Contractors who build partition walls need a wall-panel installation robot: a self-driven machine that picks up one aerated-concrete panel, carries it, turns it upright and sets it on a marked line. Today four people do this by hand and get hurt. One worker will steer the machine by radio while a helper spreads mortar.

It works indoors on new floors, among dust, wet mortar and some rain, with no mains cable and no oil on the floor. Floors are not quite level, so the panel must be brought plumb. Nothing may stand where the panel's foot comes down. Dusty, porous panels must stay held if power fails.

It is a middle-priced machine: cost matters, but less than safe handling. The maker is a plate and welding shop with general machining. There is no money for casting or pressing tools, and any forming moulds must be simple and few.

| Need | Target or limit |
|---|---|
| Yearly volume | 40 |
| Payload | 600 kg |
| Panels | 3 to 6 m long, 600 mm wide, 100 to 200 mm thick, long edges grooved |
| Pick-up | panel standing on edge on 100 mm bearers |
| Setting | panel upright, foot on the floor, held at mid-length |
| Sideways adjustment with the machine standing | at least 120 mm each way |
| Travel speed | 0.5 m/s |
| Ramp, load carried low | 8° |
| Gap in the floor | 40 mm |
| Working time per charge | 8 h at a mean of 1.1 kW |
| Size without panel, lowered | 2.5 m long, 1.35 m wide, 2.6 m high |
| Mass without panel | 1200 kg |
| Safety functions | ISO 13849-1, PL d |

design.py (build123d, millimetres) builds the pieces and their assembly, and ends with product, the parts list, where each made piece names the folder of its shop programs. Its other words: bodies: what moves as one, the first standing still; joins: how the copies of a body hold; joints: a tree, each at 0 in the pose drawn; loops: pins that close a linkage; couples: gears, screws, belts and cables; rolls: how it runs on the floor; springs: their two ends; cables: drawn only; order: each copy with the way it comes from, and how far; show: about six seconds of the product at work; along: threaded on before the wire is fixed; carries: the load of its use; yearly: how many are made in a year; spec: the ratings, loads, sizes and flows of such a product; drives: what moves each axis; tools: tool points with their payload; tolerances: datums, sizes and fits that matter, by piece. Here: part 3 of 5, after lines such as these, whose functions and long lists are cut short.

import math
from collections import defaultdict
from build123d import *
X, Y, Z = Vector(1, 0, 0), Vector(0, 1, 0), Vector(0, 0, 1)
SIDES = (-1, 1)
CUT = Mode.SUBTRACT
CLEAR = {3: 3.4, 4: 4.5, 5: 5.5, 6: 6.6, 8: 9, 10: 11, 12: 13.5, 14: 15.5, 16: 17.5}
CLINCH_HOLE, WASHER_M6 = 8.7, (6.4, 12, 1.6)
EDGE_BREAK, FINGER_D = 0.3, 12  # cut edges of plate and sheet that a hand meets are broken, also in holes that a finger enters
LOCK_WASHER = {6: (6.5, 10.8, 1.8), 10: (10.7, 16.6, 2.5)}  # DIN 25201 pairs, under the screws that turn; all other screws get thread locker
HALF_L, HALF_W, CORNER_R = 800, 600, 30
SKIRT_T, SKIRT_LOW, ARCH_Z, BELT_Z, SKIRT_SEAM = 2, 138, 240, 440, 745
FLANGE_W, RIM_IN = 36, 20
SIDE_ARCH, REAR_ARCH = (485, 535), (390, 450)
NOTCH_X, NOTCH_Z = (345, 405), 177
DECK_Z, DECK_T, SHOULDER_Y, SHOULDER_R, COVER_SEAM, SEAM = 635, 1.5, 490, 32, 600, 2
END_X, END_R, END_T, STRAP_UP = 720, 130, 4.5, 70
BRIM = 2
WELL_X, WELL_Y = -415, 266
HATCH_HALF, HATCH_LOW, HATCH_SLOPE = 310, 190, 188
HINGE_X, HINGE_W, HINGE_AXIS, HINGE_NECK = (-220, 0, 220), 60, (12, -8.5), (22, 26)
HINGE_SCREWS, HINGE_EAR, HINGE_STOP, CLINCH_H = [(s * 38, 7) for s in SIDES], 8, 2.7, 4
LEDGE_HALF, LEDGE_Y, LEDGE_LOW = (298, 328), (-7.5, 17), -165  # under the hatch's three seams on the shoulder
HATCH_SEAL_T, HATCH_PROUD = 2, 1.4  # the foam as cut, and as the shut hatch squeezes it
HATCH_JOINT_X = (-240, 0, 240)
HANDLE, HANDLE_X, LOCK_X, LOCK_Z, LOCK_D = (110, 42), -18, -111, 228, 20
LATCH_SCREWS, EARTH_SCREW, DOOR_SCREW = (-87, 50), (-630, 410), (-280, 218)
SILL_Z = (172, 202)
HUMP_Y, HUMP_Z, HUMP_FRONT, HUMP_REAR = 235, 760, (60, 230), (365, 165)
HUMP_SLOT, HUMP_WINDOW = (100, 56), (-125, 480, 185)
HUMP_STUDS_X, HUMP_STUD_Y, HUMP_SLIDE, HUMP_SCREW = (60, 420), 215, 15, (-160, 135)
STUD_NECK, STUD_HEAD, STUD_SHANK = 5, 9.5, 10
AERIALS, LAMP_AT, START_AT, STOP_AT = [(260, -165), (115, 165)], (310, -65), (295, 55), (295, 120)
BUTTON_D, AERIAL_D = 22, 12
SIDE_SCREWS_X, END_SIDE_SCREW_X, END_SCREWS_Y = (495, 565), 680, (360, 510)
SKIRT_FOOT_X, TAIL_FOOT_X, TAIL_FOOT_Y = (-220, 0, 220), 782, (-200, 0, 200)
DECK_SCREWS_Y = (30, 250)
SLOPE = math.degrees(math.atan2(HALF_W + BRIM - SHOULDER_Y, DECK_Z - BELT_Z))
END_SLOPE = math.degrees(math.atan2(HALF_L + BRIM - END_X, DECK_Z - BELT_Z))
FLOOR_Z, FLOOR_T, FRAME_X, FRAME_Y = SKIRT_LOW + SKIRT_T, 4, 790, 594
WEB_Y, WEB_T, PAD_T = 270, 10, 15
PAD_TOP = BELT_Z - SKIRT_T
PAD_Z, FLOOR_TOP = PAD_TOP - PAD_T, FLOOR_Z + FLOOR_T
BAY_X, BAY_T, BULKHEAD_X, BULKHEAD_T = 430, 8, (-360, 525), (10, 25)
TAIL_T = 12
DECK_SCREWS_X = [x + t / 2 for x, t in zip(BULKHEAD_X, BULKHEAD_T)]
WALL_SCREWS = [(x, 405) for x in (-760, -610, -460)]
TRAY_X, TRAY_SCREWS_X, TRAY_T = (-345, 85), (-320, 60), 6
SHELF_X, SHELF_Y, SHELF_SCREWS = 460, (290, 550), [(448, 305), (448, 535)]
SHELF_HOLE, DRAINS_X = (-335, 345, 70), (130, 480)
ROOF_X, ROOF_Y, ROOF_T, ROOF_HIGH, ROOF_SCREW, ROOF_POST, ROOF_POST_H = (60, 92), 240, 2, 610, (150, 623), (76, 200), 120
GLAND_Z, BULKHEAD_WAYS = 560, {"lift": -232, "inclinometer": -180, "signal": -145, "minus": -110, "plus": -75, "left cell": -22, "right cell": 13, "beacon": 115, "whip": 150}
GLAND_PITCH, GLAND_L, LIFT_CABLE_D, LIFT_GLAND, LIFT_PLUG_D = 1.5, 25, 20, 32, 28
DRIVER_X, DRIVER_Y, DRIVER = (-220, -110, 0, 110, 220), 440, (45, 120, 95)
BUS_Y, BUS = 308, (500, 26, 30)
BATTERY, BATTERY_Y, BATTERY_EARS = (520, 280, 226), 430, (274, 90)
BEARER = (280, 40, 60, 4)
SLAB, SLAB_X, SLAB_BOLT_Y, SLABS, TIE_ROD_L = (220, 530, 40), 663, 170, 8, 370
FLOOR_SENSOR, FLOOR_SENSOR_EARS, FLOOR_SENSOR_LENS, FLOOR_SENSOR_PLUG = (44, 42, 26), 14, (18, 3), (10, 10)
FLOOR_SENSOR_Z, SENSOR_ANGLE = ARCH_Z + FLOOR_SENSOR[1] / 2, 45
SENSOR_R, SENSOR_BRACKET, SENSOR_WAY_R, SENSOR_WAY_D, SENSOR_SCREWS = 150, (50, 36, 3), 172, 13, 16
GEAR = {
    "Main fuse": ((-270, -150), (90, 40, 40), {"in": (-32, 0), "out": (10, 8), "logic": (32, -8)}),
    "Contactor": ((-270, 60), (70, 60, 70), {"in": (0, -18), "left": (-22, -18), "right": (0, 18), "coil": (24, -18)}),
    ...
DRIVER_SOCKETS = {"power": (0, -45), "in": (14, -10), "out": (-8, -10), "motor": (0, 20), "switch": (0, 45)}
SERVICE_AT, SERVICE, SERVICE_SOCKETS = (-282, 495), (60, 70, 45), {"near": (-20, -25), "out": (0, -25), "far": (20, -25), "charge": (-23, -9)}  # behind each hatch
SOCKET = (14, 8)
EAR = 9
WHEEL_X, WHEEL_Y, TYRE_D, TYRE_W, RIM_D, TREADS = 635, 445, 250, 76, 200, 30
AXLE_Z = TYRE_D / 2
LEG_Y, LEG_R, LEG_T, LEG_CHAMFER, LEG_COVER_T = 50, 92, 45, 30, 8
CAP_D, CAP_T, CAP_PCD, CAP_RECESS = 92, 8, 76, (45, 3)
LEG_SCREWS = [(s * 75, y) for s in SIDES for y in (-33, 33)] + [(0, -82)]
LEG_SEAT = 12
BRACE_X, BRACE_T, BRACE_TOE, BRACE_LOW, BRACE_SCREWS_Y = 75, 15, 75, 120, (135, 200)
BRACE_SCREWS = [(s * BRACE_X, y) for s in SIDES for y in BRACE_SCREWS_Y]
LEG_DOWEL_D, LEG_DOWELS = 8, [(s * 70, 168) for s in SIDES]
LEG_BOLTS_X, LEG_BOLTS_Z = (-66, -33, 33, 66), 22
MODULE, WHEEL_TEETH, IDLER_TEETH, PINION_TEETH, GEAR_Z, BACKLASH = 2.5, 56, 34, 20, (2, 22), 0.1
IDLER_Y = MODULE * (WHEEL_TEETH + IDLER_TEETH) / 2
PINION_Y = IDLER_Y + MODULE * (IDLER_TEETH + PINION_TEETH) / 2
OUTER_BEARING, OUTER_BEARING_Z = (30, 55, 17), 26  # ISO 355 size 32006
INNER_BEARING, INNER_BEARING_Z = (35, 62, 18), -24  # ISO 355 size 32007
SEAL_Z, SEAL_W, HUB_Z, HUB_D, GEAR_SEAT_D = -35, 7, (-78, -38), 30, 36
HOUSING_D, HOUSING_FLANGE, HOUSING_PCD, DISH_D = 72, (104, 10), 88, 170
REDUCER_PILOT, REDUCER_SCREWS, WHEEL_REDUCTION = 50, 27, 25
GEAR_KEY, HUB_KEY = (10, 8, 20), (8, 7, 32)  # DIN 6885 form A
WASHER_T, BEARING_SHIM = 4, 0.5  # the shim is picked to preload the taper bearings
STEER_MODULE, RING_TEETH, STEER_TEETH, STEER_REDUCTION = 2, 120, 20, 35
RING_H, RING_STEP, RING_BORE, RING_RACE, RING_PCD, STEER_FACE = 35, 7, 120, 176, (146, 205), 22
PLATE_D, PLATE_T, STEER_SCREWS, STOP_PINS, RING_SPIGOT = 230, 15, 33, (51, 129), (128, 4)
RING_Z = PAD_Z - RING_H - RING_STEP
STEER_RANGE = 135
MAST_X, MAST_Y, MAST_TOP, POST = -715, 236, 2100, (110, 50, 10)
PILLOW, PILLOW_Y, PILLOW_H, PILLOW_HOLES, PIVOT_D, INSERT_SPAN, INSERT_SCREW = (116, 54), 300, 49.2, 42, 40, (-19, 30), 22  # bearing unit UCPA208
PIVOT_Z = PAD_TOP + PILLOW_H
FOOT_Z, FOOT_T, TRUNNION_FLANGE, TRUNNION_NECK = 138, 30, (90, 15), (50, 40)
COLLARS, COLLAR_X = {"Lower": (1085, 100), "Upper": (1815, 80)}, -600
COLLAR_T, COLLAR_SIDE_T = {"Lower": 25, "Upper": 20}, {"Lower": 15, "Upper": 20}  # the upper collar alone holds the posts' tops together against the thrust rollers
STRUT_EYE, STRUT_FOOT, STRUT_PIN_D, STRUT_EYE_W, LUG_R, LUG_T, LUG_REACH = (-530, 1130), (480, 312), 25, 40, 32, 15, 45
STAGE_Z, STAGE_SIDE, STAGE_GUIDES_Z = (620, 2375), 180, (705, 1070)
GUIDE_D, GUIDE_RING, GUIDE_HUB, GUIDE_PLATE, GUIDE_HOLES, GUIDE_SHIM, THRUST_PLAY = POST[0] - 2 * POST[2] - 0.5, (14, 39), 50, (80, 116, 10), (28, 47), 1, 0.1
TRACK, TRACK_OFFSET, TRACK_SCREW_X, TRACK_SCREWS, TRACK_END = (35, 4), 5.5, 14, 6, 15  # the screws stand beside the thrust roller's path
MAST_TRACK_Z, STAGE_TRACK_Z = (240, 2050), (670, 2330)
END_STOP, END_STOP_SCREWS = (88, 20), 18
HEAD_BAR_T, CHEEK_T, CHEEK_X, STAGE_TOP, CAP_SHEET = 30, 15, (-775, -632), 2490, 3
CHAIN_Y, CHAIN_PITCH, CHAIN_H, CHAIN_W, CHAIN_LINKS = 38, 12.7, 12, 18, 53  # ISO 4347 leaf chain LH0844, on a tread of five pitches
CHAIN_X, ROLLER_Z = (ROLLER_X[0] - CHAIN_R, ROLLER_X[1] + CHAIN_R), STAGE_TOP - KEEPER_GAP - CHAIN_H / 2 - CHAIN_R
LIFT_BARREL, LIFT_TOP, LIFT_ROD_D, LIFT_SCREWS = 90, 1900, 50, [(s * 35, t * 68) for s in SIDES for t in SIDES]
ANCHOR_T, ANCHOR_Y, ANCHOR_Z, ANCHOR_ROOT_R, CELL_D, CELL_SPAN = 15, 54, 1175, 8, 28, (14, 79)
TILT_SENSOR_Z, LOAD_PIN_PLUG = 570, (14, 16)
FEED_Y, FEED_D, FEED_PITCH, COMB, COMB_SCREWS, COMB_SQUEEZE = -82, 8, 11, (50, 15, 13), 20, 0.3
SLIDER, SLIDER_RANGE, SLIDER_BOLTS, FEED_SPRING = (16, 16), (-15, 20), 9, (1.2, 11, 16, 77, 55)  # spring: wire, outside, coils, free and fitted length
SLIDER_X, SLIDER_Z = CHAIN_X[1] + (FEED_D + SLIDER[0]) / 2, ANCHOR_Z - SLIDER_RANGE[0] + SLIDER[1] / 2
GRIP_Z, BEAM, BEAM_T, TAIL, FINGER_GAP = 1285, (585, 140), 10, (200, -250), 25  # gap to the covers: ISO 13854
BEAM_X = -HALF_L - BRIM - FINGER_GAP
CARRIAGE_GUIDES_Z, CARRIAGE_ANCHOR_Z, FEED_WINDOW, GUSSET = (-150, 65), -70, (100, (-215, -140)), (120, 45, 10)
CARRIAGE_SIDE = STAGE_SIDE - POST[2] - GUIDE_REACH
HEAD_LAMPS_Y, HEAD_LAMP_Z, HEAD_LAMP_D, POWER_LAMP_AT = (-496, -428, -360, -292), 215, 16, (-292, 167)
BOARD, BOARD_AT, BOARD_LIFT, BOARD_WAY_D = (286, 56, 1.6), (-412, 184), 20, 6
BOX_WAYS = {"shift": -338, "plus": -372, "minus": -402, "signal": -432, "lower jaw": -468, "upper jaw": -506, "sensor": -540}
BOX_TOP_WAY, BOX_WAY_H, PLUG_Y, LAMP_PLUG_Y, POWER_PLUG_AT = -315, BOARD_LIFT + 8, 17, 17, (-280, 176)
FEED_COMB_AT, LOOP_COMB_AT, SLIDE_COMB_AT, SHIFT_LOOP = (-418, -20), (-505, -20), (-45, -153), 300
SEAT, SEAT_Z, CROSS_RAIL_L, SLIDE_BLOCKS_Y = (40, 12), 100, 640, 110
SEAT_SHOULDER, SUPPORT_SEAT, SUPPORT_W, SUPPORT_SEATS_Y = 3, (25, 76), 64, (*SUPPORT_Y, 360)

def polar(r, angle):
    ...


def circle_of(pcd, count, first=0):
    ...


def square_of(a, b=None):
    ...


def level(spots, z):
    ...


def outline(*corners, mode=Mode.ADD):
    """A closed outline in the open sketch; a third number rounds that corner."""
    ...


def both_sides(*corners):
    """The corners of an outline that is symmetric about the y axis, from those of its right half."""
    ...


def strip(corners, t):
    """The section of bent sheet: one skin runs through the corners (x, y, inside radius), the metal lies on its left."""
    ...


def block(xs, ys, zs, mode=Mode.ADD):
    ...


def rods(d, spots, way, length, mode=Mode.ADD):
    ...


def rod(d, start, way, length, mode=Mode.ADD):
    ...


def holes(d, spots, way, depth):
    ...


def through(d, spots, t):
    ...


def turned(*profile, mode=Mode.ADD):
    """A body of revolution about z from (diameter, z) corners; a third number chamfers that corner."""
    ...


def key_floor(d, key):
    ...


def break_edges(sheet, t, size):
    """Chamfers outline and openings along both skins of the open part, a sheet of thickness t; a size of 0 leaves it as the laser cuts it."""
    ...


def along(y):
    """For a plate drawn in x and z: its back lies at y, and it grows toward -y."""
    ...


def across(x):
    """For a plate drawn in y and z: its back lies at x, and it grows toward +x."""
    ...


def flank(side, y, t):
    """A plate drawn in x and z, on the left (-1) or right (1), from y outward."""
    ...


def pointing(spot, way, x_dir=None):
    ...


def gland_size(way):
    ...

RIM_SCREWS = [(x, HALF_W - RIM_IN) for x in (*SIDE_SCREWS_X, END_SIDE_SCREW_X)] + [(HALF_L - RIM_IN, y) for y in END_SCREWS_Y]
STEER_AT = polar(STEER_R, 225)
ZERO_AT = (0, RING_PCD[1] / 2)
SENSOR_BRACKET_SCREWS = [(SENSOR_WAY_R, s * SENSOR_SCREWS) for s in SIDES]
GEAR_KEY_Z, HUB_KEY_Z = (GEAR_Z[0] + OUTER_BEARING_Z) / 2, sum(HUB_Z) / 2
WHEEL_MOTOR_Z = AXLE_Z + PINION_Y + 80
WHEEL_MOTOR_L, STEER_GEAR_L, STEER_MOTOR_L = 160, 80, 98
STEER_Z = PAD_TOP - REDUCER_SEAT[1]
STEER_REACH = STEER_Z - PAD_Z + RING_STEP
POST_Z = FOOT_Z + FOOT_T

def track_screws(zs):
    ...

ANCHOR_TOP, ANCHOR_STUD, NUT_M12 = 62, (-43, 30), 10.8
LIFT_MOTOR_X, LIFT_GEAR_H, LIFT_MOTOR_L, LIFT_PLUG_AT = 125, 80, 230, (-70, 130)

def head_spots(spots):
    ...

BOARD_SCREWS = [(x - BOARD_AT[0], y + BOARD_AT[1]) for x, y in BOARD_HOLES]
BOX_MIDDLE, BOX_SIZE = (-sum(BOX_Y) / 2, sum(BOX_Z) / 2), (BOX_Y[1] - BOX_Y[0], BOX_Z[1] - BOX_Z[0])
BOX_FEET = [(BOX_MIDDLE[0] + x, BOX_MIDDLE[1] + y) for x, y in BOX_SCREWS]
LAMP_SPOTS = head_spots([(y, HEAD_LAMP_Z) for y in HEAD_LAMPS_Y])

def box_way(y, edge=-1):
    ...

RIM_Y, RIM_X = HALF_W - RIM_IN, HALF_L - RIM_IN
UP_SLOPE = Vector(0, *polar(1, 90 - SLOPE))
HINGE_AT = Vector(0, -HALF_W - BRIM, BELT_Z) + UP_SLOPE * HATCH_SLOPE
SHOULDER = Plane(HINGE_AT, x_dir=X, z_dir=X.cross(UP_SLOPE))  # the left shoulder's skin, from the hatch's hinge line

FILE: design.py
def skirt_flange(plane, face, spans, z, width=FLANGE_W):
    """Flanges bent inward from a wall whose outside lies at x = face of the plane, at its top or foot."""
    way, inward = 1 if z > ARCH_Z else -1, -1 if face > 0 else 1
    corners = [(face, z - way * 10), (face, z, SKIRT_T), (face + inward * width, z)]
    for a, b in spans:
        with BuildSketch(plane.offset(a)) as section:
            strip(corners if way * inward < 0 else corners[::-1], SKIRT_T)
        extrude(section.sketch, b - a)


def make_side_skirt(edge=EDGE_BREAK):
    top, low, gap = BELT_Z - 2 * SKIRT_T, SKIRT_LOW + 2 * SKIRT_T, HATCH_HALF + SEAM
    end = SKIRT_SEAM - 0.5
    with BuildPart() as p:
        with BuildSketch(Plane.XZ.offset(HALF_W)):
            outline(*both_sides((NOTCH_X[0], low), (NOTCH_X[0], NOTCH_Z, 5), (NOTCH_X[1], NOTCH_Z, 5), (NOTCH_X[1], SKIRT_LOW, 3), (SIDE_ARCH[0], SKIRT_LOW, 10),
                                (SIDE_ARCH[1], ARCH_Z, 20), (end, ARCH_Z), (end, top), (gap, top), (gap, HATCH_LOW - SEAM, 4)))
        extrude(amount=-SKIRT_T)
        skirt_flange(Plane.YZ, -HALF_W, [(-end, -gap), (gap, end)], BELT_Z)
        skirt_flange(Plane.YZ, -HALF_W, [(-NOTCH_X[0], NOTCH_X[0])], SKIRT_LOW)
        holes(7, [(s * x, -RIM_Y, BELT_Z) for x, _ in RIM_SCREWS[:3] for s in SIDES], -Z, SKIRT_T)
        holes(6, [(x, -RIM_Y, SKIRT_LOW) for x in SKIRT_FOOT_X], Z, SKIRT_T)
        holes(CLEAR[5], [(EARTH_SCREW[0], -HALF_W, EARTH_SCREW[1])], Y, SKIRT_T)
        break_edges(p, SKIRT_T, edge)
    return p.part


def make_hatch_sill():
    with BuildPart() as p:
        with BuildSketch():
            outline(*both_sides((HATCH_HALF - 10, SILL_Z[0], 3), (HATCH_HALF - 10, SILL_Z[1], 3)))
        extrude(amount=SKIRT_T)
    return p.part


REAR_WALL, END_FLANGE_Y = Plane((0, 0, 0), x_dir=X, z_dir=-Y), HALF_W - FLANGE_W - 14


def end_wall(corners, low, top):
    with BuildSketch(Plane.XY.offset(low)) as plan:
        strip(corners, SKIRT_T)
    extrude(plan.sketch, top - low)

def make_rear_skirt(edge=EDGE_BREAK):
    top, low, r = BELT_Z - 2 * SKIRT_T, SKIRT_LOW + 2 * SKIRT_T, CORNER_R - SKIRT_T
    with BuildPart() as p:
        end_wall([(SKIRT_SEAM + 0.5, -HALF_W), (HALF_L, -HALF_W, r), (HALF_L, HALF_W, r), (SKIRT_SEAM + 0.5, HALF_W)], ARCH_Z, BELT_Z)
        with BuildSketch(Plane.YZ.offset(HALF_L)):
            outline(*both_sides((WEB_Y - 6, low), (WEB_Y - 6, low + 4), (WEB_Y, low + 4), (WEB_Y, SKIRT_LOW), (REAR_ARCH[0], SKIRT_LOW, 10), (REAR_ARCH[1], ARCH_Z, 20), (REAR_ARCH[1] + 40, ARCH_Z), (REAR_ARCH[1] + 40, ARCH_Z + 10)))
        extrude(amount=-SKIRT_T)
        block((HALF_L - 5, HALF_L), (-END_FLANGE_Y - 3, END_FLANGE_Y + 3), (top - 2, BELT_Z), CUT)
        skirt_flange(REAR_WALL, HALF_L, [(-END_FLANGE_Y, END_FLANGE_Y)], BELT_Z)
        block((HALF_L - FLANGE_W, SLAB_X + SLAB[0] / 2 + 5), (-WEB_Y, WEB_Y), (top, BELT_Z), CUT)  # room for the counterweight
        skirt_flange(REAR_WALL, HALF_L, [(6 - WEB_Y, WEB_Y - 6)], SKIRT_LOW, FLANGE_W + 6)
        holes(7, [(RIM_X, s * y, BELT_Z) for y in END_SCREWS_Y for s in SIDES], -Z, SKIRT_T)
        holes(6, [(TAIL_FOOT_X, y, SKIRT_LOW) for y in TAIL_FOOT_Y], Z, SKIRT_T)
        break_edges(p, SKIRT_T, edge)
    return p.part


def make_left_front_skirt(edge=EDGE_BREAK):
    well = WEB_Y + 1
    with BuildPart() as p:
        end_wall([(-HALF_L, -well), (-HALF_L, -HALF_W, CORNER_R - SKIRT_T), (-SKIRT_SEAM - 0.5, -HALF_W)], ARCH_Z, BELT_Z)
        block((-HALF_L, 5 - HALF_L), (-END_FLANGE_Y - 3, -well), (BELT_Z - 2 * SKIRT_T - 2, BELT_Z), CUT)
        skirt_flange(REAR_WALL, -HALF_L, [(PILLOW_Y + PILLOW[1] / 2 + 5, END_FLANGE_Y)], BELT_Z)
        holes(7, [(-RIM_X, -y, BELT_Z) for y in END_SCREWS_Y], -Z, SKIRT_T)
        break_edges(p, SKIRT_T, edge)
    return p.part


def mirrored(part):
    with BuildPart() as p:
        add(part)
        mirror(about=Plane.XZ, mode=Mode.REPLACE)
    return p.part


def make_right_front_skirt(edge=EDGE_BREAK):
    return mirrored(make_left_front_skirt(edge))


def make_left_deck(edge=EDGE_BREAK):
    end, (front, rear, half) = COVER_SEAM - 0.5, HUMP_WINDOW
    with BuildPart() as p:
        with BuildSketch(Plane.YZ):
            strip([(-0.5, DECK_Z), (-SHOULDER_Y, DECK_Z, SHOULDER_R - DECK_T), (-HALF_W - BRIM, BELT_Z, DECK_T), (FLANGE_W - HALF_W, BELT_Z)], DECK_T)
        extrude(amount=end, both=True)
        with BuildSketch(SHOULDER.offset(5)):
            with Locations((0, SEAM / 2 - 150)):
                RectangleRounded(2 * (HATCH_HALF + SEAM), 300, 4)
        extrude(amount=-60, mode=CUT)
        with BuildSketch(Plane.XY.offset(DECK_Z)):
            outline((-HALF_L, -WELL_Y), (WELL_X, -WELL_Y, 12), (WELL_X, 20), (-HALF_L, 20))
            outline((front, -half, 20), (rear, -half, 20), (rear, 20), (front, 20))
        extrude(amount=-DECK_T, mode=CUT)
        holes(7, [(x, -y, DECK_Z) for x in DECK_SCREWS_X for y in DECK_SCREWS_Y], -Z, DECK_T)
        holes(STUD_SHANK, [(x, -HUMP_STUD_Y, DECK_Z) for x in HUMP_STUDS_X], -Z, DECK_T)
        holes(CLINCH_HOLE, [(HUMP_SCREW[0], -HUMP_SCREW[1], DECK_Z)], -Z, DECK_T)
        holes(CLINCH_HOLE, [(s * x, -RIM_Y, BELT_Z) for x in SIDE_SCREWS_X for s in SIDES], Z, DECK_T)
        break_edges(p, DECK_T, edge)
    return p.part


def make_right_deck(edge=EDGE_BREAK):
    return mirrored(make_left_deck(edge))


def make_hatch_top(edge=EDGE_BREAK):
    top, brim = HINGE_AT - UP_SLOPE * (SEAM / 2) + SHOULDER.z_dir * HATCH_PROUD, BRIM + HATCH_PROUD / math.cos(math.radians(SLOPE))
    with BuildPart() as p:
        with BuildSketch(Plane.YZ):
            strip([(top.Y, top.Z), (-HALF_W - brim, BELT_Z, DECK_T), (FLANGE_W - HALF_W, BELT_Z)], DECK_T)
        extrude(amount=HATCH_HALF, both=True)
        holes(CLINCH_HOLE, [(x, -RIM_Y, BELT_Z) for x in HATCH_JOINT_X], Z, DECK_T)
        break_edges(p, DECK_T, edge)
    return p.part


LEDGE_NUTS = [(hinge + x, y) for hinge in HINGE_X for x, y in HINGE_SCREWS]


def hatch_frame(half, top, t):
    with BuildSketch() as frame:
        outline(*both_sides((LEDGE_HALF[0], LEDGE_Y[0], 4), (LEDGE_HALF[0], LEDGE_LOW, 2), (half, LEDGE_LOW, 2), (half, top, 3)))
    extrude(frame.sketch, t)


def make_hatch_ledge():
    """In the shoulder's plane, under the deck. With the seal it makes each seam a gutter, which ends outboard of shelf and battery."""
    with BuildPart() as p:
        hatch_frame(LEDGE_HALF[1], LEDGE_Y[1], DECK_T)
        through(CLINCH_HOLE, LEDGE_NUTS, DECK_T)
    return p.part


def make_hatch_seal():
    """Closed-cell EPDM foam."""
    with BuildPart() as p:
        hatch_frame(HATCH_HALF - 0.5, -SEAM / 2 - 0.5, HATCH_SEAL_T)
    return p.part


def make_hatch_door(edge=EDGE_BREAK):
    with BuildPart() as p:
        with BuildSketch(Plane.XZ.offset(HALF_W)):
            outline(*both_sides((HATCH_HALF, HATCH_LOW, 3), (HATCH_HALF, BELT_Z - 2 * SKIRT_T)))
            with Locations((HANDLE_X, LOCK_Z)):
                RectangleRounded(HANDLE[0] + 0.6, HANDLE[1] + 0.6, 4, mode=CUT)
            with Locations((LOCK_X, LOCK_Z)):
                Circle(LOCK_D / 2 + 0.3, mode=CUT)
            with Locations(*[(x, LOCK_Z) for x in LATCH_SCREWS]):
                Circle(CLEAR[4] / 2, mode=CUT)
            with Locations(DOOR_SCREW):
                Circle(CLEAR[5] / 2, mode=CUT)
        extrude(amount=-SKIRT_T)
        skirt_flange(Plane.YZ, -HALF_W, [(-HATCH_HALF, HATCH_HALF)], BELT_Z)
        holes(7, [(x, -RIM_Y, BELT_Z) for x in HATCH_JOINT_X], -Z, SKIRT_T)
        break_edges(p, SKIRT_T, edge)
    return p.part


LEAF_T, NECK_W = 3, 30
LEAF_SEAT = -2 * DECK_T - CLINCH_H


def make_fixed_leaf():
    """In the shoulder's plane, about the seam: two knuckles with a lug each, and the pin."""
    (y, z), top = HINGE_AXIS, -2 * DECK_T
    with BuildPart() as p:
        for start in (-HINGE_W / 2, NECK_W / 2 + 0.1):
            with BuildSketch(Plane.YZ.offset(start)):
                outline((SEAM, top), (SEAM, top - LEAF_T), (y - 5, z - 5, 4), (y + 5, z - 5, 4), (y + 5, top))
            extrude(amount=(HINGE_W - NECK_W) / 2 - 0.1)
        rod(5, (-HINGE_W / 2, y, z), X, HINGE_W)
        block((-HINGE_W / 2, HINGE_W / 2), (SEAM, y - 6), (top - HINGE_STOP, top))  # it stops the open hatch
        for x, up in HINGE_SCREWS:
            block((math.copysign(HINGE_W / 2, x), x + math.copysign(HINGE_EAR, x)), (up - HINGE_EAR, up + HINGE_EAR), (LEAF_SEAT - LEAF_T, LEAF_SEAT))
        holes(CLEAR[6], level(HINGE_SCREWS, LEAF_SEAT), -Z, LEAF_T)
    return p.part


def make_moving_leaf():
    """A goose neck that swings round the ledge and its seal."""
    (y, z), top, spoke = HINGE_AXIS, HATCH_PROUD - DECK_T, HINGE_NECK[0] + 2
    with BuildPart() as p:
        with BuildSketch(Plane.YZ):
            with Locations(HINGE_AXIS):
                Circle(HINGE_NECK[1])
                Circle(HINGE_NECK[0], mode=CUT)
            outline((y + 3, z - 30), (y + 3, top), (-40, top), (-40, z - 30), mode=Mode.INTERSECT)
            outline((y - 1, z), (y - 1, z - spoke), (y + 3, z - spoke), (y + 3, z))
            outline((-40, top), (-40, top - LEAF_T), (-10, top - LEAF_T), (-10, top))
            with Locations(HINGE_AXIS):
                Circle(5)
                Circle(2.52, mode=CUT)
        extrude(amount=NECK_W / 2, both=True)
    return p.part


def make_latch():
    """Flush handle and lock barrel on one plate; z runs outward from the door's inside, at the lock."""
    x = HANDLE_X - LOCK_X
    with BuildPart() as p:
        block((-12, LATCH_SCREWS[1] - LOCK_X + 8), (-23, 23), (-4, 0))
        fillet(p.edges().filter_by(Axis.Z), 10)  # the cam's ramp swings past these corners
        with BuildSketch(Plane.XY.offset(-16)):
            with Locations((x, 0)):
                RectangleRounded(*HANDLE, 4)
        extrude(amount=16 + SKIRT_T + 1.5)
        block((x - HANDLE[0] / 2 + 5, x - HANDLE[0] / 2 + 32), (5 - HANDLE[1] / 2, HANDLE[1] / 2 - 5), (-13, 5), CUT)
        rod(LOCK_D, (0, 0, 0), Z, SKIRT_T + 2)
        holes(12.06, [(0, 0, -4)], Z, 10)
        holes(4, [(x - LOCK_X, 0, 0) for x in LATCH_SCREWS], -Z, 4)
    return p.part


def make_latch_cam():
    with BuildPart() as p:
        rod(12, (0, 0, -7), Z, 7 + SKIRT_T + 2)
        with BuildSketch(Plane.XY.offset(-7.1)):
            outline((-10, 10, 10), (-10, SILL_Z[1] - LOCK_Z - 14, 6), (10, SILL_Z[1] - LOCK_Z - 14, 6), (10, 10, 10))
        extrude(amount=3)
        with BuildSketch(Plane.XY.offset(-4.1)):  # its ramps draw the door onto the seal
            with Locations((0, SILL_Z[1] - LOCK_Z - 6)):
                RectangleRounded(20, 16, 6)
        extrude(amount=4.1 - SKIRT_T - 0.05, taper=68)
        block((-1, 1), (-4, 4), (0, 5), CUT)
    return p.part


def end_body(wall=0, start=COVER_SEAM - 40, low=BELT_Z - 20):
    """The rounded rear end as a solid, or the room inside it."""
    side, end, top = math.radians(SLOPE), math.radians(END_SLOPE), DECK_Z - wall
    y = lambda z: HALF_W + BRIM - wall / math.cos(side) - (z - BELT_Z) * math.tan(side)
    x = lambda z: HALF_L + BRIM - wall / math.cos(end) - (z - BELT_Z) * math.tan(end)
    with BuildPart() as p:
        with BuildSketch(Plane.XZ):
            outline((start, low), (x(low), low), (x(top), top, END_R - wall), (start, top))
        extrude(amount=HALF_W + 100, both=True)
        with BuildSketch(Plane.YZ):
            outline(*both_sides((y(low - 10), low - 10), (y(top + 10), top + 10)))
        extrude(amount=HALF_L + 100, mode=Mode.INTERSECT)
        fillet([e for e in p.edges() if abs(e.center().Y) > SHOULDER_Y - 20 and e.center().Z > low + 1 and e.center().X > start + 1], SHOULDER_R - wall)
    return p.part


def end_cover(ys):
    with BuildPart() as p:
        add(end_body())
        add(end_body(END_T, COVER_SEAM - 50, BELT_Z - 30), mode=CUT)
        block((COVER_SEAM + 0.5, HALF_L + 50), ys, (BELT_Z + 0.5, DECK_Z + 10), Mode.INTERSECT)
    return p.part


def make_rear_cover():
    """The middle of the rear end, bonded between two corner covers."""
    return end_cover((0.5 - WELL_Y, WELL_Y - 0.5))


def make_seam_strap():
    """Bonded behind a seam of the rear end."""
    with BuildPart() as p:
        with BuildSketch():
            RectangleRounded(100, 60, 5)
        extrude(amount=DECK_T)
    return p.part


def make_left_front_cover():
    """Drawn at the rear right corner, where a second copy sits; turned half round, it is the front left one."""
    return end_cover((WELL_Y, HALF_W + 50))


def make_right_front_cover():
    return mirrored(make_left_front_cover())


def cover_tab(slope):
    """Bonded inside an end cover; about its screw, with the wall toward +x."""
    corner = RIM_IN + BRIM - END_T / math.cos(math.radians(slope))
    dx, dz = polar(50, 90 + slope)
    with BuildPart() as p:
        with BuildSketch(Plane.XZ):
            strip([(-14, 0), (corner, 0, DECK_T), (corner + dx, dz)], DECK_T)
        extrude(amount=25, both=True)
        through(CLINCH_HOLE, [(0, 0)], DECK_T)
    return p.part


def make_side_tab():
    return cover_tab(SLOPE)


def make_end_tab():
    return cover_tab(END_SLOPE)


def make_well_wall():
    top, low, slot = DECK_Z - END_T - 2, PAD_Z - 32, TRUNNION_NECK[0] / 2 + 4
    with BuildPart() as p:
        with BuildSketch():
            outline((12 - HALF_L, low, 3), (MAST_X - slot, low, 3), (MAST_X - slot, PIVOT_Z + slot, slot), (MAST_X + slot, PIVOT_Z + slot, slot), (MAST_X + slot, low, 3),
                    (BULKHEAD_X[0] - 5, low, 3), (BULKHEAD_X[0] - 5, top, 3), (-END_X + 7, top, END_R - 6), (12 - HALF_L, BELT_Z + 12, 10))
        extrude(amount=DECK_T)
        through(7, WALL_SCREWS, DECK_T)
    return p.part


def hump_profile(wall, low):
    """Corners of the hump's side view: two arcs and a flat top, down to the height low."""
    corners = []
    for side, (x, radius) in zip(SIDES, (HUMP_FRONT, HUMP_REAR)):
        r = radius - wall
        turn = math.acos((low - HUMP_Z + radius) / r)
        corners += [(x + side * r * math.sin(turn), low), (x + side * r * math.tan(turn / 2), HUMP_Z - wall, r)][::-side]
    return corners


def make_hump_top(edge=EDGE_BREAK):
    (x0, z0), front, rear, (x1, z1) = hump_profile(DECK_T, DECK_Z + DECK_T + 0.5)
    with BuildPart() as p:
        with BuildSketch(Plane.XZ):
            strip([(x0, z0), front, rear, (x1, z1)], DECK_T)
        extrude(amount=HUMP_Y, both=True)
        with BuildSketch(Plane.XY.offset(DECK_Z)):
            outline((x0 - 50, -HUMP_SLOT[1]), (HUMP_SLOT[0], -HUMP_SLOT[1], 10), (HUMP_SLOT[0], HUMP_SLOT[1], 10), (x0 - 50, HUMP_SLOT[1]))
        extrude(amount=HUMP_Z - DECK_Z, mode=CUT)
        holes(BUTTON_D + 0.4, level([LAMP_AT, START_AT, STOP_AT], HUMP_Z), -Z, DECK_T)
        holes(AERIAL_D + 0.4, level(AERIALS, HUMP_Z), -Z, DECK_T)
        break_edges(p, DECK_T, edge)
    return p.part


def make_left_hump_side():
    """Its flange slides onto two studs of the deck, and a screw through the tab at its front locks it there."""
    corners, (x, y) = hump_profile(DECK_T, DECK_Z + 2 * DECK_T), HUMP_SCREW
    start, edge = corners[0][0] + 15, FLANGE_W - HUMP_Y
    with BuildPart() as p:
        with BuildSketch(Plane.XZ.offset(HUMP_Y)):
            outline(*corners)
        extrude(amount=-DECK_T)
        with BuildSketch(Plane.YZ.offset(start)):
            strip([(-HUMP_Y, DECK_Z + 8), (-HUMP_Y, DECK_Z, DECK_T), (edge, DECK_Z)], DECK_T)
        extrude(amount=corners[-1][0] - start - 10)
        with BuildSketch(Plane.XY.offset(DECK_Z)):
            outline((start, edge), (start + 40, edge), (start + 40, 12 - y, 10), (x - 12, 12 - y, 12), (x - 12, -12 - y, 12), (start, -12 - y, 5))
        extrude(amount=DECK_T)
        with BuildSketch(Plane.XY.offset(DECK_Z)):
            for stud in HUMP_STUDS_X:
                with Locations((stud + HUMP_SLIDE / 2, -HUMP_STUD_Y)):
                    SlotCenterToCenter(HUMP_SLIDE + 1, STUD_NECK + 1)
                with Locations((stud + HUMP_SLIDE, -HUMP_STUD_Y)):
                    Circle(STUD_HEAD / 2 + 1.25)
        extrude(amount=DECK_T, mode=CUT)
        holes(7, [(x, -y, DECK_Z)], Z, DECK_T)
    return p.part


def make_keyhole_stud():
    """Self-clinching, from under the deck, whose top is z = 0."""
    neck = DECK_T + 0.2
    with BuildPart() as p:
        turned((0, -DECK_T - 1), (STUD_SHANK + 3, -DECK_T - 1), (STUD_SHANK + 3, -DECK_T), (STUD_SHANK, -DECK_T), (STUD_SHANK, 0), (STUD_NECK, 0), (STUD_NECK, neck),
               (STUD_HEAD, neck, 0.5), (STUD_HEAD, neck + 2.5, 1), (0, neck + 2.5))
    return p.part


def make_right_hump_side():
    return mirrored(make_left_hump_side())


BUTTON_BACK = 32


def panel_part(*head):
    """A lamp or button for a 22 mm hole, IEC 60947-5-1."""
    with BuildPart() as p:
        turned((0, -BUTTON_BACK), (BUTTON_D - 2, -BUTTON_BACK), (BUTTON_D - 2, -14), (BUTTON_D, -14), (BUTTON_D, 0), *head)
    return p.part


def make_signal_lamp():
    return panel_part((48, 0), (48, 32), (42, 46), (28, 55), (0, 57))


def make_start_button():
    return panel_part((30, 0), (30, 18, 2), (22, 18), (22, 24, 1.5), (0, 24))


def make_stop_button():
    return panel_part((30, 0), (30, 10), (22, 12), (22, 18), (38, 20), (38, 30, 4), (0, 33))


def make_aerial():
    with BuildPart() as p:
        turned((0, -14), (AERIAL_D, -14), (AERIAL_D, 0), (24, 0), (22, 14), (12, 24), (9, 80, 2), (0, 80))
    return p.part


# ---------------------------------------------------------------- electrics


def ears_of(size):
    """The two screws of a bought box stand beyond the ends of its longer side."""
    return [(s * (size[0] / 2 + EAR), 0) if size[0] > size[1] else (0, s * (size[1] / 2 + EAR)) for s in SIDES]


def gear_case(size, sockets, ribs=0):
    w, d, h = size
    with BuildPart() as p:
        with BuildSketch():
            RectangleRounded(w + 4 * EAR * (w > d), d + 4 * EAR * (w <= d), 3)
        extrude(amount=3)
        with BuildSketch():
            RectangleRounded(w, d, 3)
        extrude(amount=h)
        for k in range(ribs):
            block((-w / 2, -w / 2 + 6), (d * ((k + 1) / (ribs + 1) - 0.5) - 3, d * ((k + 1) / (ribs + 1) - 0.5) + 3), (8, h), CUT)
        rods(SOCKET[0], level(sockets.values(), h), Z, SOCKET[1])
        through(CLEAR[5], ears_of(size), 3)
    return p.part


def make_lift_driver():
    with BuildPart() as p:
        add(gear_case(DRIVER, {name: spot for name, spot in DRIVER_SOCKETS.items() if name != "switch"}, 9))
        rod(LIFT_PLUG_D, (*DRIVER_SOCKETS["motor"], DRIVER[2]), Z, SOCKET[1])
    return p.part


def make_main_switch():
    with BuildPart() as p:
        add(gear_case(SERVICE, SERVICE_SOCKETS))
        rod(44, (0, 10, SERVICE[2]), Z, 8)
        block((-20, 20), (5, 15), (SERVICE[2], SERVICE[2] + 24))
    return p.part


def make_charge_socket():
    with BuildPart() as p:
        add(gear_case(SERVICE, {pole: SERVICE_SOCKETS[pole] for pole in ("near", "out", "far")}))
        holes(12, [(s * 9, SERVICE[1] / 2, SERVICE[2] / 2 + 2) for s in SIDES], -Y, 25)
        holes(5, [(s * 5, SERVICE[1] / 2, SERVICE[2] - 8) for s in SIDES], -Y, 15)  # pilot contacts
    return p.part


def make_driver_shelf():
    with BuildPart() as p:
        with BuildSketch():
            outline(*both_sides((SHELF_X, SHELF_Y[0], 6), (SHELF_X, SHELF_Y[1], 6)))
        extrude(amount=TRAY_T)
        through(SHELF_HOLE[2], [SHELF_HOLE[:2]], TRAY_T)
        through(CLEAR[6], [(s * x, y) for x, y in SHELF_SCREWS for s in SIDES], TRAY_T)
        through(5, [(x + dx, DRIVER_Y + dy) for x in DRIVER_X for dx, dy in ears_of(DRIVER)] + [(dx, BUS_Y) for dx, _ in ears_of(BUS)], TRAY_T)
        through(5, [(SERVICE_AT[0], SERVICE_AT[1] + dy) for _, dy in ears_of(SERVICE)], TRAY_T)
    return p.part


def make_switchgear_tray():
    y = WEB_Y + WEB_T
    with BuildPart() as p:
        with BuildSketch():
            outline((TRAY_X[0], -y - 4, 6), (TRAY_X[1], -y - 4, 6), (TRAY_X[1], y + 4, 6), (TRAY_X[0], y + 4, 6))
        extrude(amount=TRAY_T)
        through(CLEAR[6], [(x, s * (y - WEB_T / 2)) for x in TRAY_SCREWS_X for s in SIDES], TRAY_T)
        through(5, [(ROOF_POST[0], s * ROOF_POST[1]) for s in SIDES], TRAY_T)
        through(5, [(x + dx, y + dy) for (x, y), size, _ in GEAR.values() for dx, dy in ears_of(size)], TRAY_T)
    return p.part


def make_rain_roof():
    """It leads what falls through the hump's slot off the switchgear, to the drains in the floor."""
    wall, low = BULKHEAD_X[0] + BULKHEAD_T[0], PAD_Z + TRAY_T + ROOF_POST_H
    with BuildPart() as p:
        with BuildSketch(Plane.XZ):
            strip([(wall, ROOF_SCREW[1] + 8), (wall, ROOF_HIGH, ROOF_T), (ROOF_X[0], low, ROOF_T), (ROOF_X[1], low)], ROOF_T)
        extrude(amount=ROOF_Y, both=True)
        holes(CLEAR[5], [(wall, s * ROOF_SCREW[0], ROOF_SCREW[1]) for s in SIDES], X, ROOF_T)
        holes(CLEAR[6], [(ROOF_POST[0], s * ROOF_POST[1], low) for s in SIDES], Z, ROOF_T)
    return p.part


BATTERY_POLES = [(-BATTERY[0] / 2 - 16, s * 22, 120) for s in SIDES]


def make_battery():
    w, d, h = BATTERY
    with BuildPart() as p:
        with BuildSketch():
            RectangleRounded(w, d, 6)
        extrude(amount=h)
        block((-BATTERY_EARS[0] - 13, BATTERY_EARS[0] + 13), (-d / 2 + 15, d / 2 - 15), (0, 4))
        rods(24, BATTERY_POLES, X, 16)
        for side in SIDES:
            block((-70, 70), (side * d / 2, side * (d / 2 - 15)), (130, 160), CUT)
        through(CLEAR[6], square_of(*BATTERY_EARS), 4)
    return p.part


# ---------------------------------------------------------------- where each copy sits, and the order of assembly

PLACES, BODIES, JOINS = defaultdict(list), defaultdict(list, frame=[]), []
JOINTS, COUPLES, LOOPS, DRIVES, SPRINGS = [], [], [], [], []
HERE = Location()


def numbers(vector):
    return [round(v, 4) + 0.0 for v in vector]


class Bench:
    """A sub-assembly: its own coordinates, the body that it moves with, and its steps."""

    def __init__(self, name, frame=HERE, body="frame"):
        self.name, self.frame, self.body, self.steps = name, frame, body, []

    def point(self, *spot):
        return numbers((self.frame * Pos(*spot)).position)

    def way(self, way):
        return numbers((self.frame * Pos(way)).position - self.frame.position)

    def within(self, place, body=None):
        """The same steps, in other coordinates."""
        other = Bench(self.name, self.frame * place, body or self.body)
        other.steps = self.steps
        return other

    def lay(self, piece, place, body=None):
        PLACES[piece].append(self.frame * place)
        BODIES[body or self.body].append(f"{piece}-{len(PLACES[piece])}")
        return BODIES[body or self.body][-1]

    def step(self, names, way, travel):
        if isinstance(way, list):
            self.steps.append({"put": names, "path": [self.way(move) for move in way]})
        else:
            self.steps.append({"put": names, "from": self.way(way), "travel": travel} if self.steps else {"put": names})
        return names

    def put(self, piece, place=HERE, way=Z, travel=100, body=None):
        return self.step([self.lay(piece, place, body)], way, travel)[0]

    def several(self, piece, places, way=Z, travel=100, body=None):
        return self.step([self.lay(piece, place, body) for place in places], way, travel)

    def unit(self, parts, way=Z, travel=100):
        return self.step([self.lay(*part) for part in parts], way, travel)

    def screws(self, kind, spots, way=Z, body=None):
        return self.several(kind, [pointing(spot, way) for spot in spots], way, int(kind.rpartition("x")[2]) + 2, body)

    def locked_screw(self, size, length, spot, way, body):
        self.put(f"Lock washer M{size}", pointing(spot, way), way, 15, body)
        self.screws(f"Cap screw M{size}x{length}", [Vector(spot) + way * LOCK_WASHER[size][2]], way, body)

    def take(self, other, way=Z, travel=100):
        self.steps += [{"group": other.name, "steps": other.steps}]
        self.step(["@" + other.name], way, travel)


def join(kind, first, *others):
    JOINS.extend([first, other, kind] for other in others)


def joint(name, kind, on, bench, at, axis, travel=None, **more):
    JOINTS.append({"name": name, "type": kind, "on": on, "moves": name, "at": bench.point(*at), "axis": bench.way(axis), **({"range": list(travel)} if travel else {}), **more})


def drive(name, by, rated, peak, speed, brake=True):
    DRIVES.append({"joint": name, "by": list(by), "rated": rated, "peak": peak, "speed": speed, "brake": brake})


def clinch(bench, sheet, spots, way=Z):
    nuts = bench.several("Clinch nut", [pointing(spot, way) for spot in spots], way, 4)
    join("press", sheet, *nuts)
    return nuts


def comb(bench, place):
    seat = bench.within(place)
    seat.put("Cable comb", HERE, Z, 30)
    seat.screws("Cap screw M4x20", [(s * COMB_SCREWS, 0, COMB[2]) for s in SIDES])


CORNERS = {"front left": (-1, -1), "front right": (-1, 1), "rear left": (1, -1), "rear right": (1, 1)}
robot = Bench("robot")

# Chassis: MIG fillet welds throughout
chassis = Bench("chassis")
floor = chassis.put("Floor", Pos(0, 0, FLOOR_Z))
webs, wheel_pads = [], []
for side in SIDES:
    webs.append(chassis.put("Side web", flank(side, WEB_Y, WEB_T), Z, 300))
    join("weld", webs[-1], floor)
for piece, x in zip(("Bulkhead", "Strut bulkhead"), BULKHEAD_X):
    cross_wall = chassis.put(piece, across(x), Z, 500)
    join("weld", cross_wall, floor, *webs)
join("weld", chassis.put("Tail plate", across(TAIL_FOOT_X - TAIL_T / 2), Z, 300), floor, *webs)
join("weld", cross_wall, *chassis.several("Strut lug", [Pos(STRUT_FOOT[0], 0, STRUT_FOOT[1]) * flank(s, STRUT_EYE_W / 2 + 0.5, LUG_T) for s in SIDES], -X, 40))
for sx, sy in CORNERS.values():
    wall = chassis.put("Bay wall", pointing((sx * (BAY_X + BAY_T / 2) - sy * BAY_T / 2, sy * (WEB_Y + WEB_T), 0), X * sy, Y * sy), Z, 300)
    join("weld", wall, floor, webs[sy > 0])
    wheel_pads.append(chassis.put("Wheel pad" if sx == sy else "Mirrored wheel pad", pointing((sx * WHEEL_X, sy * WHEEL_Y, PAD_Z), Z, X * sx), Z, 230))
    join("weld", wheel_pads[-1], wall, webs[sy > 0])
    join("weld", floor, chassis.put("Battery bearer", pointing((sx * BATTERY_EARS[0], sy * BATTERY_Y, FLOOR_TOP + BEARER[2] / 2), Z, Y), Z, 300))
robot.take(chassis)
for wheel_pad, (sx, sy) in zip(wheel_pads, CORNERS.values()):
    pins = [Pos(sx * WHEEL_X + x, sy * (WHEEL_Y + y), STEER_Z - 20) for x, y in (polar(RING_PCD[1] / 2, -a) for a in STOP_PINS)]
    join("press", wheel_pad, *robot.several("Dowel 10x20", pins, Z, 25))
for k in range(SLABS):
    robot.put("Counterweight", Pos(SLAB_X, 0, FLOOR_TOP + k * SLAB[2]), Z, 500)
for side in SIDES:
    tie = Bench(f"tie rod {side}", Pos(SLAB_X, side * SLAB_BOLT_Y, FLOOR_Z))
    tie.put("Tie rod", Pos(0, 0, (FLOOR_T + SLABS * SLAB[2] + TIE_ROD_L) / 2))
    tie.put("Lock nut M16", pointing((0, 0, 0), -Z), -Z, 30)
    robot.take(tie, -Z, TIE_ROD_L)
robot.several("Lock nut M16", [Pos(SLAB_X, s * SLAB_BOLT_Y, FLOOR_TOP + SLABS * SLAB[2]) for s in SIDES], Z, 30)

# Switchgear, under its roof
TRAY_TOP = PAD_Z + TRAY_T
tray = Bench("switchgear")
tray.put("Switchgear tray", Pos(0, 0, PAD_Z))
for piece, ((x, y), size, _) in GEAR.items():
    tray.put(piece, Pos(x, y, TRAY_TOP), Z, 80)
    tray.screws("Cap screw M5x8", [(x + dx, y + dy, TRAY_TOP + 3) for dx, dy in ears_of(size)])
tray.several("Roof post", [Pos(ROOF_POST[0], s * ROOF_POST[1], TRAY_TOP) for s in SIDES], Z, 20)
robot.take(tray, Z, 250)
robot.screws("Cap screw M6x16", [(x, s * (WEB_Y + WEB_T / 2), TRAY_TOP) for x in TRAY_SCREWS_X for s in SIDES])
for way, y in BULKHEAD_WAYS.items():
    robot.put(f"Gland M{gland_size(way)}", pointing((BULKHEAD_X[0], y, GLAND_Z), -X, Z), -X, 20)
robot.put("Rain roof", HERE, Z, 120)
robot.screws("Button screw M5x8", [(BULKHEAD_X[0] + BULKHEAD_T[0] + ROOF_T, s * ROOF_SCREW[0], ROOF_SCREW[1]) for s in SIDES], X)
robot.screws("Button screw M5x8", [(ROOF_POST[0], s * ROOF_POST[1], TRAY_TOP + ROOF_POST_H + ROOF_T) for s in SIDES])

# Wheel modules
for k, (corner, (sx, sy)) in enumerate(CORNERS.items()):
    steer, wheel, idler, pinion_body, steer_pinion = (f"{corner} {part}" for part in ("steer", "wheel", "idler", "drive pinion", "steering pinion"))
    station = Pos(sx * WHEEL_X, sy * WHEEL_Y, 0)
    module = Bench(f"{corner} module", station * Rot(0, 0, 90 + 90 * sy), steer)
    leg = Bench(f"{corner} leg", module.frame * Pos(0, 0, AXLE_Z) * along(-LEG_Y), steer)
    cover = leg.put("Leg cover", Pos(0, 0, -LEG_COVER_T))
    face = Pos(0, PINION_Y, -LEG_COVER_T)
    reducer, _, output = leg.unit([("Wheel reducer", face), ("Wheel motor", pointing((0, WHEEL_MOTOR_Z - AXLE_Z, -LEG_Y), Y, Z)), ("Wheel output", face, pinion_body)], -Z, 40)
    leg.screws("Sunk screw M6x20", [(x, PINION_Y + y, 0) for x, y in square_of(REDUCER_SCREWS)])
    housing = leg.put("Axle housing", HERE, -Z, 20)
    leg.screws("Cap screw M6x16", level(circle_of(HOUSING_PCD, 6), -LEG_COVER_T - HOUSING_FLANGE[1]), -Z)
    join("press", housing, leg.put("Axle seal", Pos(0, 0, SEAL_Z), -Z, 20))
    shaft = Bench(f"{corner} axle", leg.frame, wheel)
    axle = shaft.put("Axle")
    seat = Pos(0, 0, INNER_BEARING_Z + INNER_BEARING[2]) * Rot(180, 0, 0)
    cone, cup = shaft.unit([("Inner cone", seat), ("Inner cup", seat, steer)], -Z, 80)
    join("press", axle, cone)
    shaft.put("Key 10x8x20", pointing((key_floor(GEAR_SEAT_D, GEAR_KEY), 0, GEAR_KEY_Z), X, Z), X, 15)
    wheel_gear = shaft.put("Wheel gear", HERE, Z, 50)
    join("press", axle, wheel_gear)
    leg.take(shaft, Z, 90)
    join("press", housing, cup)
    join("press", cover, leg.put("Idler pin", Pos(0, IDLER_Y, -LEG_COVER_T), Z, 20), *leg.several("Dowel 8x16", [Pos(*spot, -LEG_COVER_T) for spot in LEG_DOWELS], Z, 20))
    idler_gear = leg.put("Idler gear", Pos(0, IDLER_Y, 0), Z, 50, idler)
    join("press", idler_gear, leg.put("Needle bearing", Pos(0, IDLER_Y, GEAR_Z[0]), Z, 40, idler))
    drive_pinion = leg.put("Drive pinion", Pos(0, PINION_Y, GEAR_Z[0]), Z, 40, pinion_body)
    leg.put("Pinion washer", Pos(0, PINION_Y, GEAR_Z[1]), Z, 20, pinion_body)
    leg.locked_screw(6, 16, (0, PINION_Y, GEAR_Z[1] + WASHER_T), Z, pinion_body)
    gear_leg = leg.put("Gear leg", HERE, Z, 60)  # packed with grease; its joint, the cap and the through screws go on with sealant
    leg.screws("Cap screw M6x20", level(LEG_SCREWS, LEG_SEAT))
    cone, cup = leg.unit([("Outer cone", Pos(0, 0, OUTER_BEARING_Z), wheel), ("Outer cup", Pos(0, 0, OUTER_BEARING_Z))], Z, 30)
    join("press", axle, cone)
    join("press", gear_leg, cup)
    leg.put("Bearing shim", Pos(0, 0, OUTER_BEARING_Z + OUTER_BEARING[2]), Z, 20)
    leg.put("Axle cap", Pos(0, 0, LEG_T), Z, 20)
    leg.screws("Sunk screw M5x16", level(circle_of(CAP_PCD, 6), LEG_T + CAP_T))
    leg.put("Key 8x7x32", pointing((key_floor(HUB_D, HUB_KEY), 0, HUB_KEY_Z), X, Z), X, 15, wheel)
    tyred = Bench(f"{corner} tyred rim", leg.frame * Pos(0, 0, -LEG_Y), wheel)
    rim = tyred.put("Rim")
    join("press", tyred.unit([("Tyre band", HERE), ("Tyre", HERE)], Z, TYRE_W + 10)[0], rim)
    leg.take(tyred, -Z, 90)
    leg.put("Hub washer", Pos(0, 0, HUB_Z[0] - WASHER_T), -Z, 20, wheel)
    leg.locked_screw(10, 25, (0, 0, HUB_Z[0] - WASHER_T), -Z, wheel)
    module.steps = leg.steps
    fork = Bench(f"{corner} fork", module.frame, steer)
    plate = fork.put("Steering plate", Pos(0, 0, RING_Z - PLATE_T))
    join("weld", plate, *fork.several("Leg brace", [pointing((s * BRACE_X - BRACE_T / 2, LEG_COVER_T - LEG_Y, AXLE_Z), X, Y) for s in SIDES], -Z, 30))
    module.take(fork, Z, 310)
    leg.screws("Cap screw M8x40", level(BRACE_SCREWS, LEG_SEAT))
    module.screws("Sunk screw M10x35", [(x, -LEG_Y - LEG_BOLTS_Z, RING_Z) for x in LEG_BOLTS_X])
    _, toothed_ring = module.unit([("Fixed ring", Pos(0, 0, RING_Z), "frame"), ("Toothed ring", Pos(0, 0, RING_Z))], Z, 200)
    module.screws("Cap screw M8x40", level(circle_of(RING_PCD[1], 6), RING_Z + RING_H - 9))
    robot.take(module, -Z, 450)
    top = robot.within(station)
    top.screws("Cap screw M8x30", level(circle_of(RING_PCD[0], 6), PAD_TOP))
    x, y = sx * STEER_AT[0], sy * STEER_AT[1]
    meshed = Pos(x, y, STEER_Z) * Rot(0, 0, math.degrees(math.atan2(-y, -x)) + 180 / STEER_TEETH) * Rot(180, 0, 0)
    steer_reducer, _, steer_output = top.unit([("Steering reducer", Pos(x, y, STEER_Z) * Rot(180, 0, 0)), ("Steering motor", pointing((x, y, STEER_Z + STEER_GEAR_L), Z, X * -sx)), ("Steering output", meshed, steer_pinion)], Z, 60)
    top.screws("Cap screw M6x20", [(x + dx, y + dy, STEER_Z + 8) for dx, dy in square_of(STEER_SCREWS)])
    steering_pinion = top.put("Steering pinion", meshed * Pos(0, 0, STEER_REACH), -Z, 30, steer_pinion)
    top.put("Pinion washer", meshed * Pos(0, 0, STEER_REACH + STEER_FACE), -Z, 15, steer_pinion)
    top.locked_screw(6, 16, (x, y, PAD_Z - RING_STEP - STEER_FACE - WASHER_T), -Z, steer_pinion)
    top.put("Zero switch", Pos(0, sy * ZERO_AT[1], PAD_TOP), Z, 20)
    top.put("Nut M12x1", Pos(0, sy * ZERO_AT[1], PAD_TOP), Z, 35)
    diagonal = top.within(Rot(0, 0, math.degrees(math.atan2(sy * math.tan(math.radians(SENSOR_ANGLE)), sx))))
    diagonal.put("Sensor bracket", HERE, -Z, 200)
    diagonal.screws("Cap screw M5x16", level(SENSOR_BRACKET_SCREWS, PAD_Z - SENSOR_BRACKET[2]), -Z)
    diagonal.put("Cable bush", Pos(SENSOR_WAY_R, 0, PAD_TOP), Z, 30)
    diagonal.put("Floor sensor", pointing((SENSOR_R + SENSOR_BRACKET[2], 0, FLOOR_SENSOR_Z), X, Y), X, 60)
    diagonal.screws("Cap screw M4x30", [(SENSOR_R + SENSOR_BRACKET[2] + FLOOR_SENSOR[2], s * FLOOR_SENSOR_EARS, FLOOR_SENSOR_Z) for s in SIDES], X)
    joint(steer, "hinge", "frame", top, (0, 0, PAD_Z), Z, (-STEER_RANGE, STEER_RANGE))
    joint(steer_pinion, "hinge", "frame", top, (x, y, PAD_Z), Z)
    for name, height in ((wheel, 0), (idler, IDLER_Y), (pinion_body, PINION_Y)):
        joint(name, "hinge", steer, leg, (0, height, 0), Z * -sy)
    COUPLES += [{"follows": steer_pinion, "drive": steer, "ratio": -RING_TEETH / STEER_TEETH, "between": [steering_pinion, toothed_ring]},
                {"follows": idler, "drive": wheel, "ratio": -WHEEL_TEETH / IDLER_TEETH, "between": [idler_gear, wheel_gear]},
                {"follows": pinion_body, "drive": idler, "ratio": -IDLER_TEETH / PINION_TEETH, "between": [drive_pinion, idler_gear]}]
    drive(wheel, (reducer, output), 140, 270, 230)  # 2.39 N m x 70 x 0.85; 500 mm/s
    drive(steer, (steer_reducer, steer_output), 220, 360, 60, False)  # 1.27 N m x 210 x 0.83; the peak is the reducer's 60 N m

# Fixed mast
mast = Bench("fixed mast", HERE, "pitch")
foot = mast.put("Mast foot", Pos(MAST_X, 0, FOOT_Z))
posts = mast.several("Mast post", [Pos(MAST_X, s * MAST_Y, POST_Z) * Rot(0, 0, 90 + 90 * s) for s in SIDES], Z, 50)
join("weld", foot, *posts)
for side, post in zip(SIDES, posts):
    join("weld", post, mast.put("Trunnion", pointing((MAST_X, side * MAST_Y, PIVOT_Z), Y * side), Y * side, 30))
bars = {}
for name, (z, _) in COLLARS.items():
    sides = [mast.put(f"{name} collar side", Pos(0, 0, z) * flank(s, MAST_Y, COLLAR_SIDE_T[name]), Y * s, 30) for s in SIDES]
    bars[name] = mast.put(f"{name} collar bar", Pos(0, 0, z) * across(COLLAR_X), X, 30)
    for post, plate in zip(posts, sides):
        join("weld", plate, post, bars[name])
join("weld", bars["Lower"], mast.put("Anchor bracket", Pos(COLLAR_X, 0, ANCHOR_Z - ANCHOR_T) * Rot(0, 0, 180), -X, 30),
     *mast.several("Strut lug", [Pos(STRUT_EYE[0], 0, STRUT_EYE[1]) * Rot(0, 0, 180) * flank(s, STRUT_EYE_W / 2 + 0.5, LUG_T) for s in SIDES], X, 30))


def anchor(bench, piece, x, z, in_bracket=True):
    """Two threaded ends with a nut each, and a second nut under a bracket."""
    for side in SIDES:
        nutted = Bench(f"{piece} {side}".lower(), Pos(x, side * CHAIN_Y, z), bench.body)
        nutted.put(piece)
        nutted.put("Nut M12", Rot(0, 0, 30), -Z, 60)
        bench.take(nutted, Z, 60)
        if in_bracket:
            bench.put("Nut M12", bench.frame.inverse() * nutted.frame * Pos(0, 0, -ANCHOR_T - NUT_M12) * Rot(0, 0, 30), -Z, 30)


def tracks(bench, piece, y, zs):
    """Inside both posts, whose backs are y from the middle; they are shimmed parallel at their screws."""
    for side in SIDES:
        web = bench.within(Pos(MAST_X, side * (y - POST[2]), 0) * Rot(0, 0, 90 + 90 * side))
        web.put(piece, Pos(0, 0, zs[0]), Y, 60)
        web.screws("Sunk screw M4x8", [(TRACK_SCREW_X, TRACK[1], z) for z in track_screws(zs)], Y)


tracks(mast, "Mast track", MAST_Y, MAST_TRACK_Z)
anchor(mast, "Load cell", CHAIN_X[1], ANCHOR_Z)
anchor(mast, "Chain run", CHAIN_X[1], ANCHOR_Z + CELL_SPAN[1], False)
for side in SIDES:
    sprung = Bench(f"feed spring {side}", Pos(SLIDER_X, FEED_Y + side * SLIDER_BOLTS, ANCHOR_Z - ANCHOR_T - FEED_SPRING[-1]), "feed slack")
    sprung.screws("Cap screw M6x110", [(0, 0, -WASHER_M6[2])], -Z)
    sprung.put("Washer M6", Pos(0, 0, -WASHER_M6[2]), Z, 110)
    sprung.put("Stop sleeve", HERE, Z, 110)
    SPRINGS.append({"copy": sprung.put("Feed spring", HERE, Z, 110, "pitch"), "from": ["pitch", sprung.point(0, 0, FEED_SPRING[-1])], "to": ["feed slack", sprung.point(0, 0, 0)]})
    mast.take(sprung, -Z, 110)
slider = mast.within(Pos(SLIDER_X, FEED_Y, SLIDER_Z), "feed slack")
slider.put("Feed slider", HERE, Z, 40)
slider.several("Nut M6", [Pos(0, s * SLIDER_BOLTS, SLIDER[1] / 2) for s in SIDES], Z, 15)
comb(slider, pointing((-SLIDER[0] / 2, 0, 0), -X, Y))
joint("feed slack", "slide", "pitch", slider, (0, 0, 0), Z, SLIDER_RANGE, holds_by="load")
mast.put("Inclinometer", pointing((MAST_X, -MAST_Y, TILT_SENSOR_Z), -Y, X), -Y, 30)
mast.screws("Cap screw M4x20", [(MAST_X + s * 22, -MAST_Y - 14, TILT_SENSOR_Z) for s in SIDES], -Y)
lift_cylinder, _, lift_rod = mast.unit([("Lift cylinder", Pos(MAST_X, 0, POST_Z)), ("Lift motor", Pos(MAST_X + LIFT_MOTOR_X, 0, POST_Z + LIFT_GEAR_H)), ("Lift rod", Pos(MAST_X, 0, STAGE_Z[1]), "lift")], -X, 300)
mast.screws("Cap screw M10x35", [(MAST_X + x, y, POST_Z + 15) for x, y in LIFT_SCREWS])


def guide_rollers(bench, name, y, heights):
    """Four combined rollers, on faces y from the middle."""
    for label, side in zip(("left", "right"), SIDES):
        for row, z in zip(("lower", "upper"), heights):
            seat, body = bench.within(pointing((MAST_X, side * y, z), Y * side, X)), f"{name} {row} {label} roller"
            seat.put("Roller shim", HERE, Z, 20)
            seat.unit([("Guide stud", Pos(0, 0, GUIDE_SHIM)), ("Guide roller", Pos(0, 0, GUIDE_SHIM), body)], Z, 20)
            seat.screws("Cap screw M10x20", level(square_of(*GUIDE_HOLES), GUIDE_SHIM + GUIDE_PLATE[2]))
            joint(body, "hinge", bench.body, seat, (0, 0, sum(GUIDE_RING) / 2), Z)


def end_stops(bench, y, z, way):
    for side in SIDES:
        bench.put("End stop", pointing((MAST_X, side * (y - POST[2]), z), Y * -side, X), way, 40)
        bench.screws("Cap screw M8x25", [(MAST_X + s * END_STOP_SCREWS, side * y, z) for s in SIDES], Y * side)


# Carriage, with the head's board in its box
hoist = Bench("carriage weldment", HERE, "carriage")
carriage = hoist.within(pointing((BEAM_X, 0, GRIP_Z), -X, -Y))
beam = carriage.put("Carriage")
join("weld", beam, *carriage.several("Rail seat", [Pos(0, s * SEAT_Z, BEAM_T) for s in SIDES], Z, 30),
     *carriage.several("Support seat", [Pos(-y, 0, BEAM_T) for y in SUPPORT_SEATS_Y], Z, 30),
     hoist.put("Carriage bracket", Pos(BEAM_X, 0, GRIP_Z + CARRIAGE_ANCHOR_Z - ANCHOR_T), X, 30))
for side in SIDES:
    cheek = hoist.put("Carriage cheek", Pos(0, 0, GRIP_Z) * flank(side, CARRIAGE_SIDE - CHEEK_T, CHEEK_T), X, 30)
    gussets = hoist.several("Gusset", [pointing((BEAM_X, side * CARRIAGE_SIDE, GRIP_Z + s * SEAT_Z + side * GUSSET[2] / 2), Z * -side, Y * side) for s in SIDES], Y * side, 30)
    join("weld", beam, cheek, *gussets)
    join("weld", cheek, *gussets)
guide_rollers(hoist, "carriage", CARRIAGE_SIDE, [GRIP_Z + z for z in CARRIAGE_GUIDES_Z])
anchor(hoist, "Chain end", CHAIN_X[0], GRIP_Z + CARRIAGE_ANCHOR_Z)
comb(hoist, pointing((CHAIN_X[0] - FEED_D / 2, FEED_Y, GRIP_Z + CARRIAGE_ANCHOR_Z - ANCHOR_T / 2), X, Y))
for spot in head_spots([FEED_COMB_AT, LOOP_COMB_AT]):
    comb(carriage, Pos(*spot, BEAM_T))
for piece, spots in (("Head lamp", LAMP_SPOTS), ("Power lamp", head_spots([POWER_LAMP_AT]))):
    carriage.several(piece, [pointing((*spot, 0), -Z) for spot in spots], -Z, 30)
box = carriage.within(Pos(*BOX_MIDDLE, BEAM_T))
box.put("Board box", HERE, Z, 30)
carriage.screws("Sunk screw M4x20", level(BOX_FEET, 0), -Z)
box.several("Gland M16", [pointing(box_way(y), -Y, Z) for y in BOX_WAYS.values()], -Y, 12)
box.put("Gland M20", pointing(box_way(BOX_TOP_WAY, 1), Y, Z), Y, 12)
carriage.several("Board pillar", [Pos(*spot, BEAM_T) for spot in BOARD_SCREWS], Z, 60)
carriage.put("Head board", Pos(-BOARD_AT[0], BOARD_AT[1], BEAM_T + BOARD_LIFT), Z, 40)
carriage.screws("Cap screw M3x6", level(BOARD_SCREWS, BEAM_T + BOARD_LIFT + BOARD[2]))
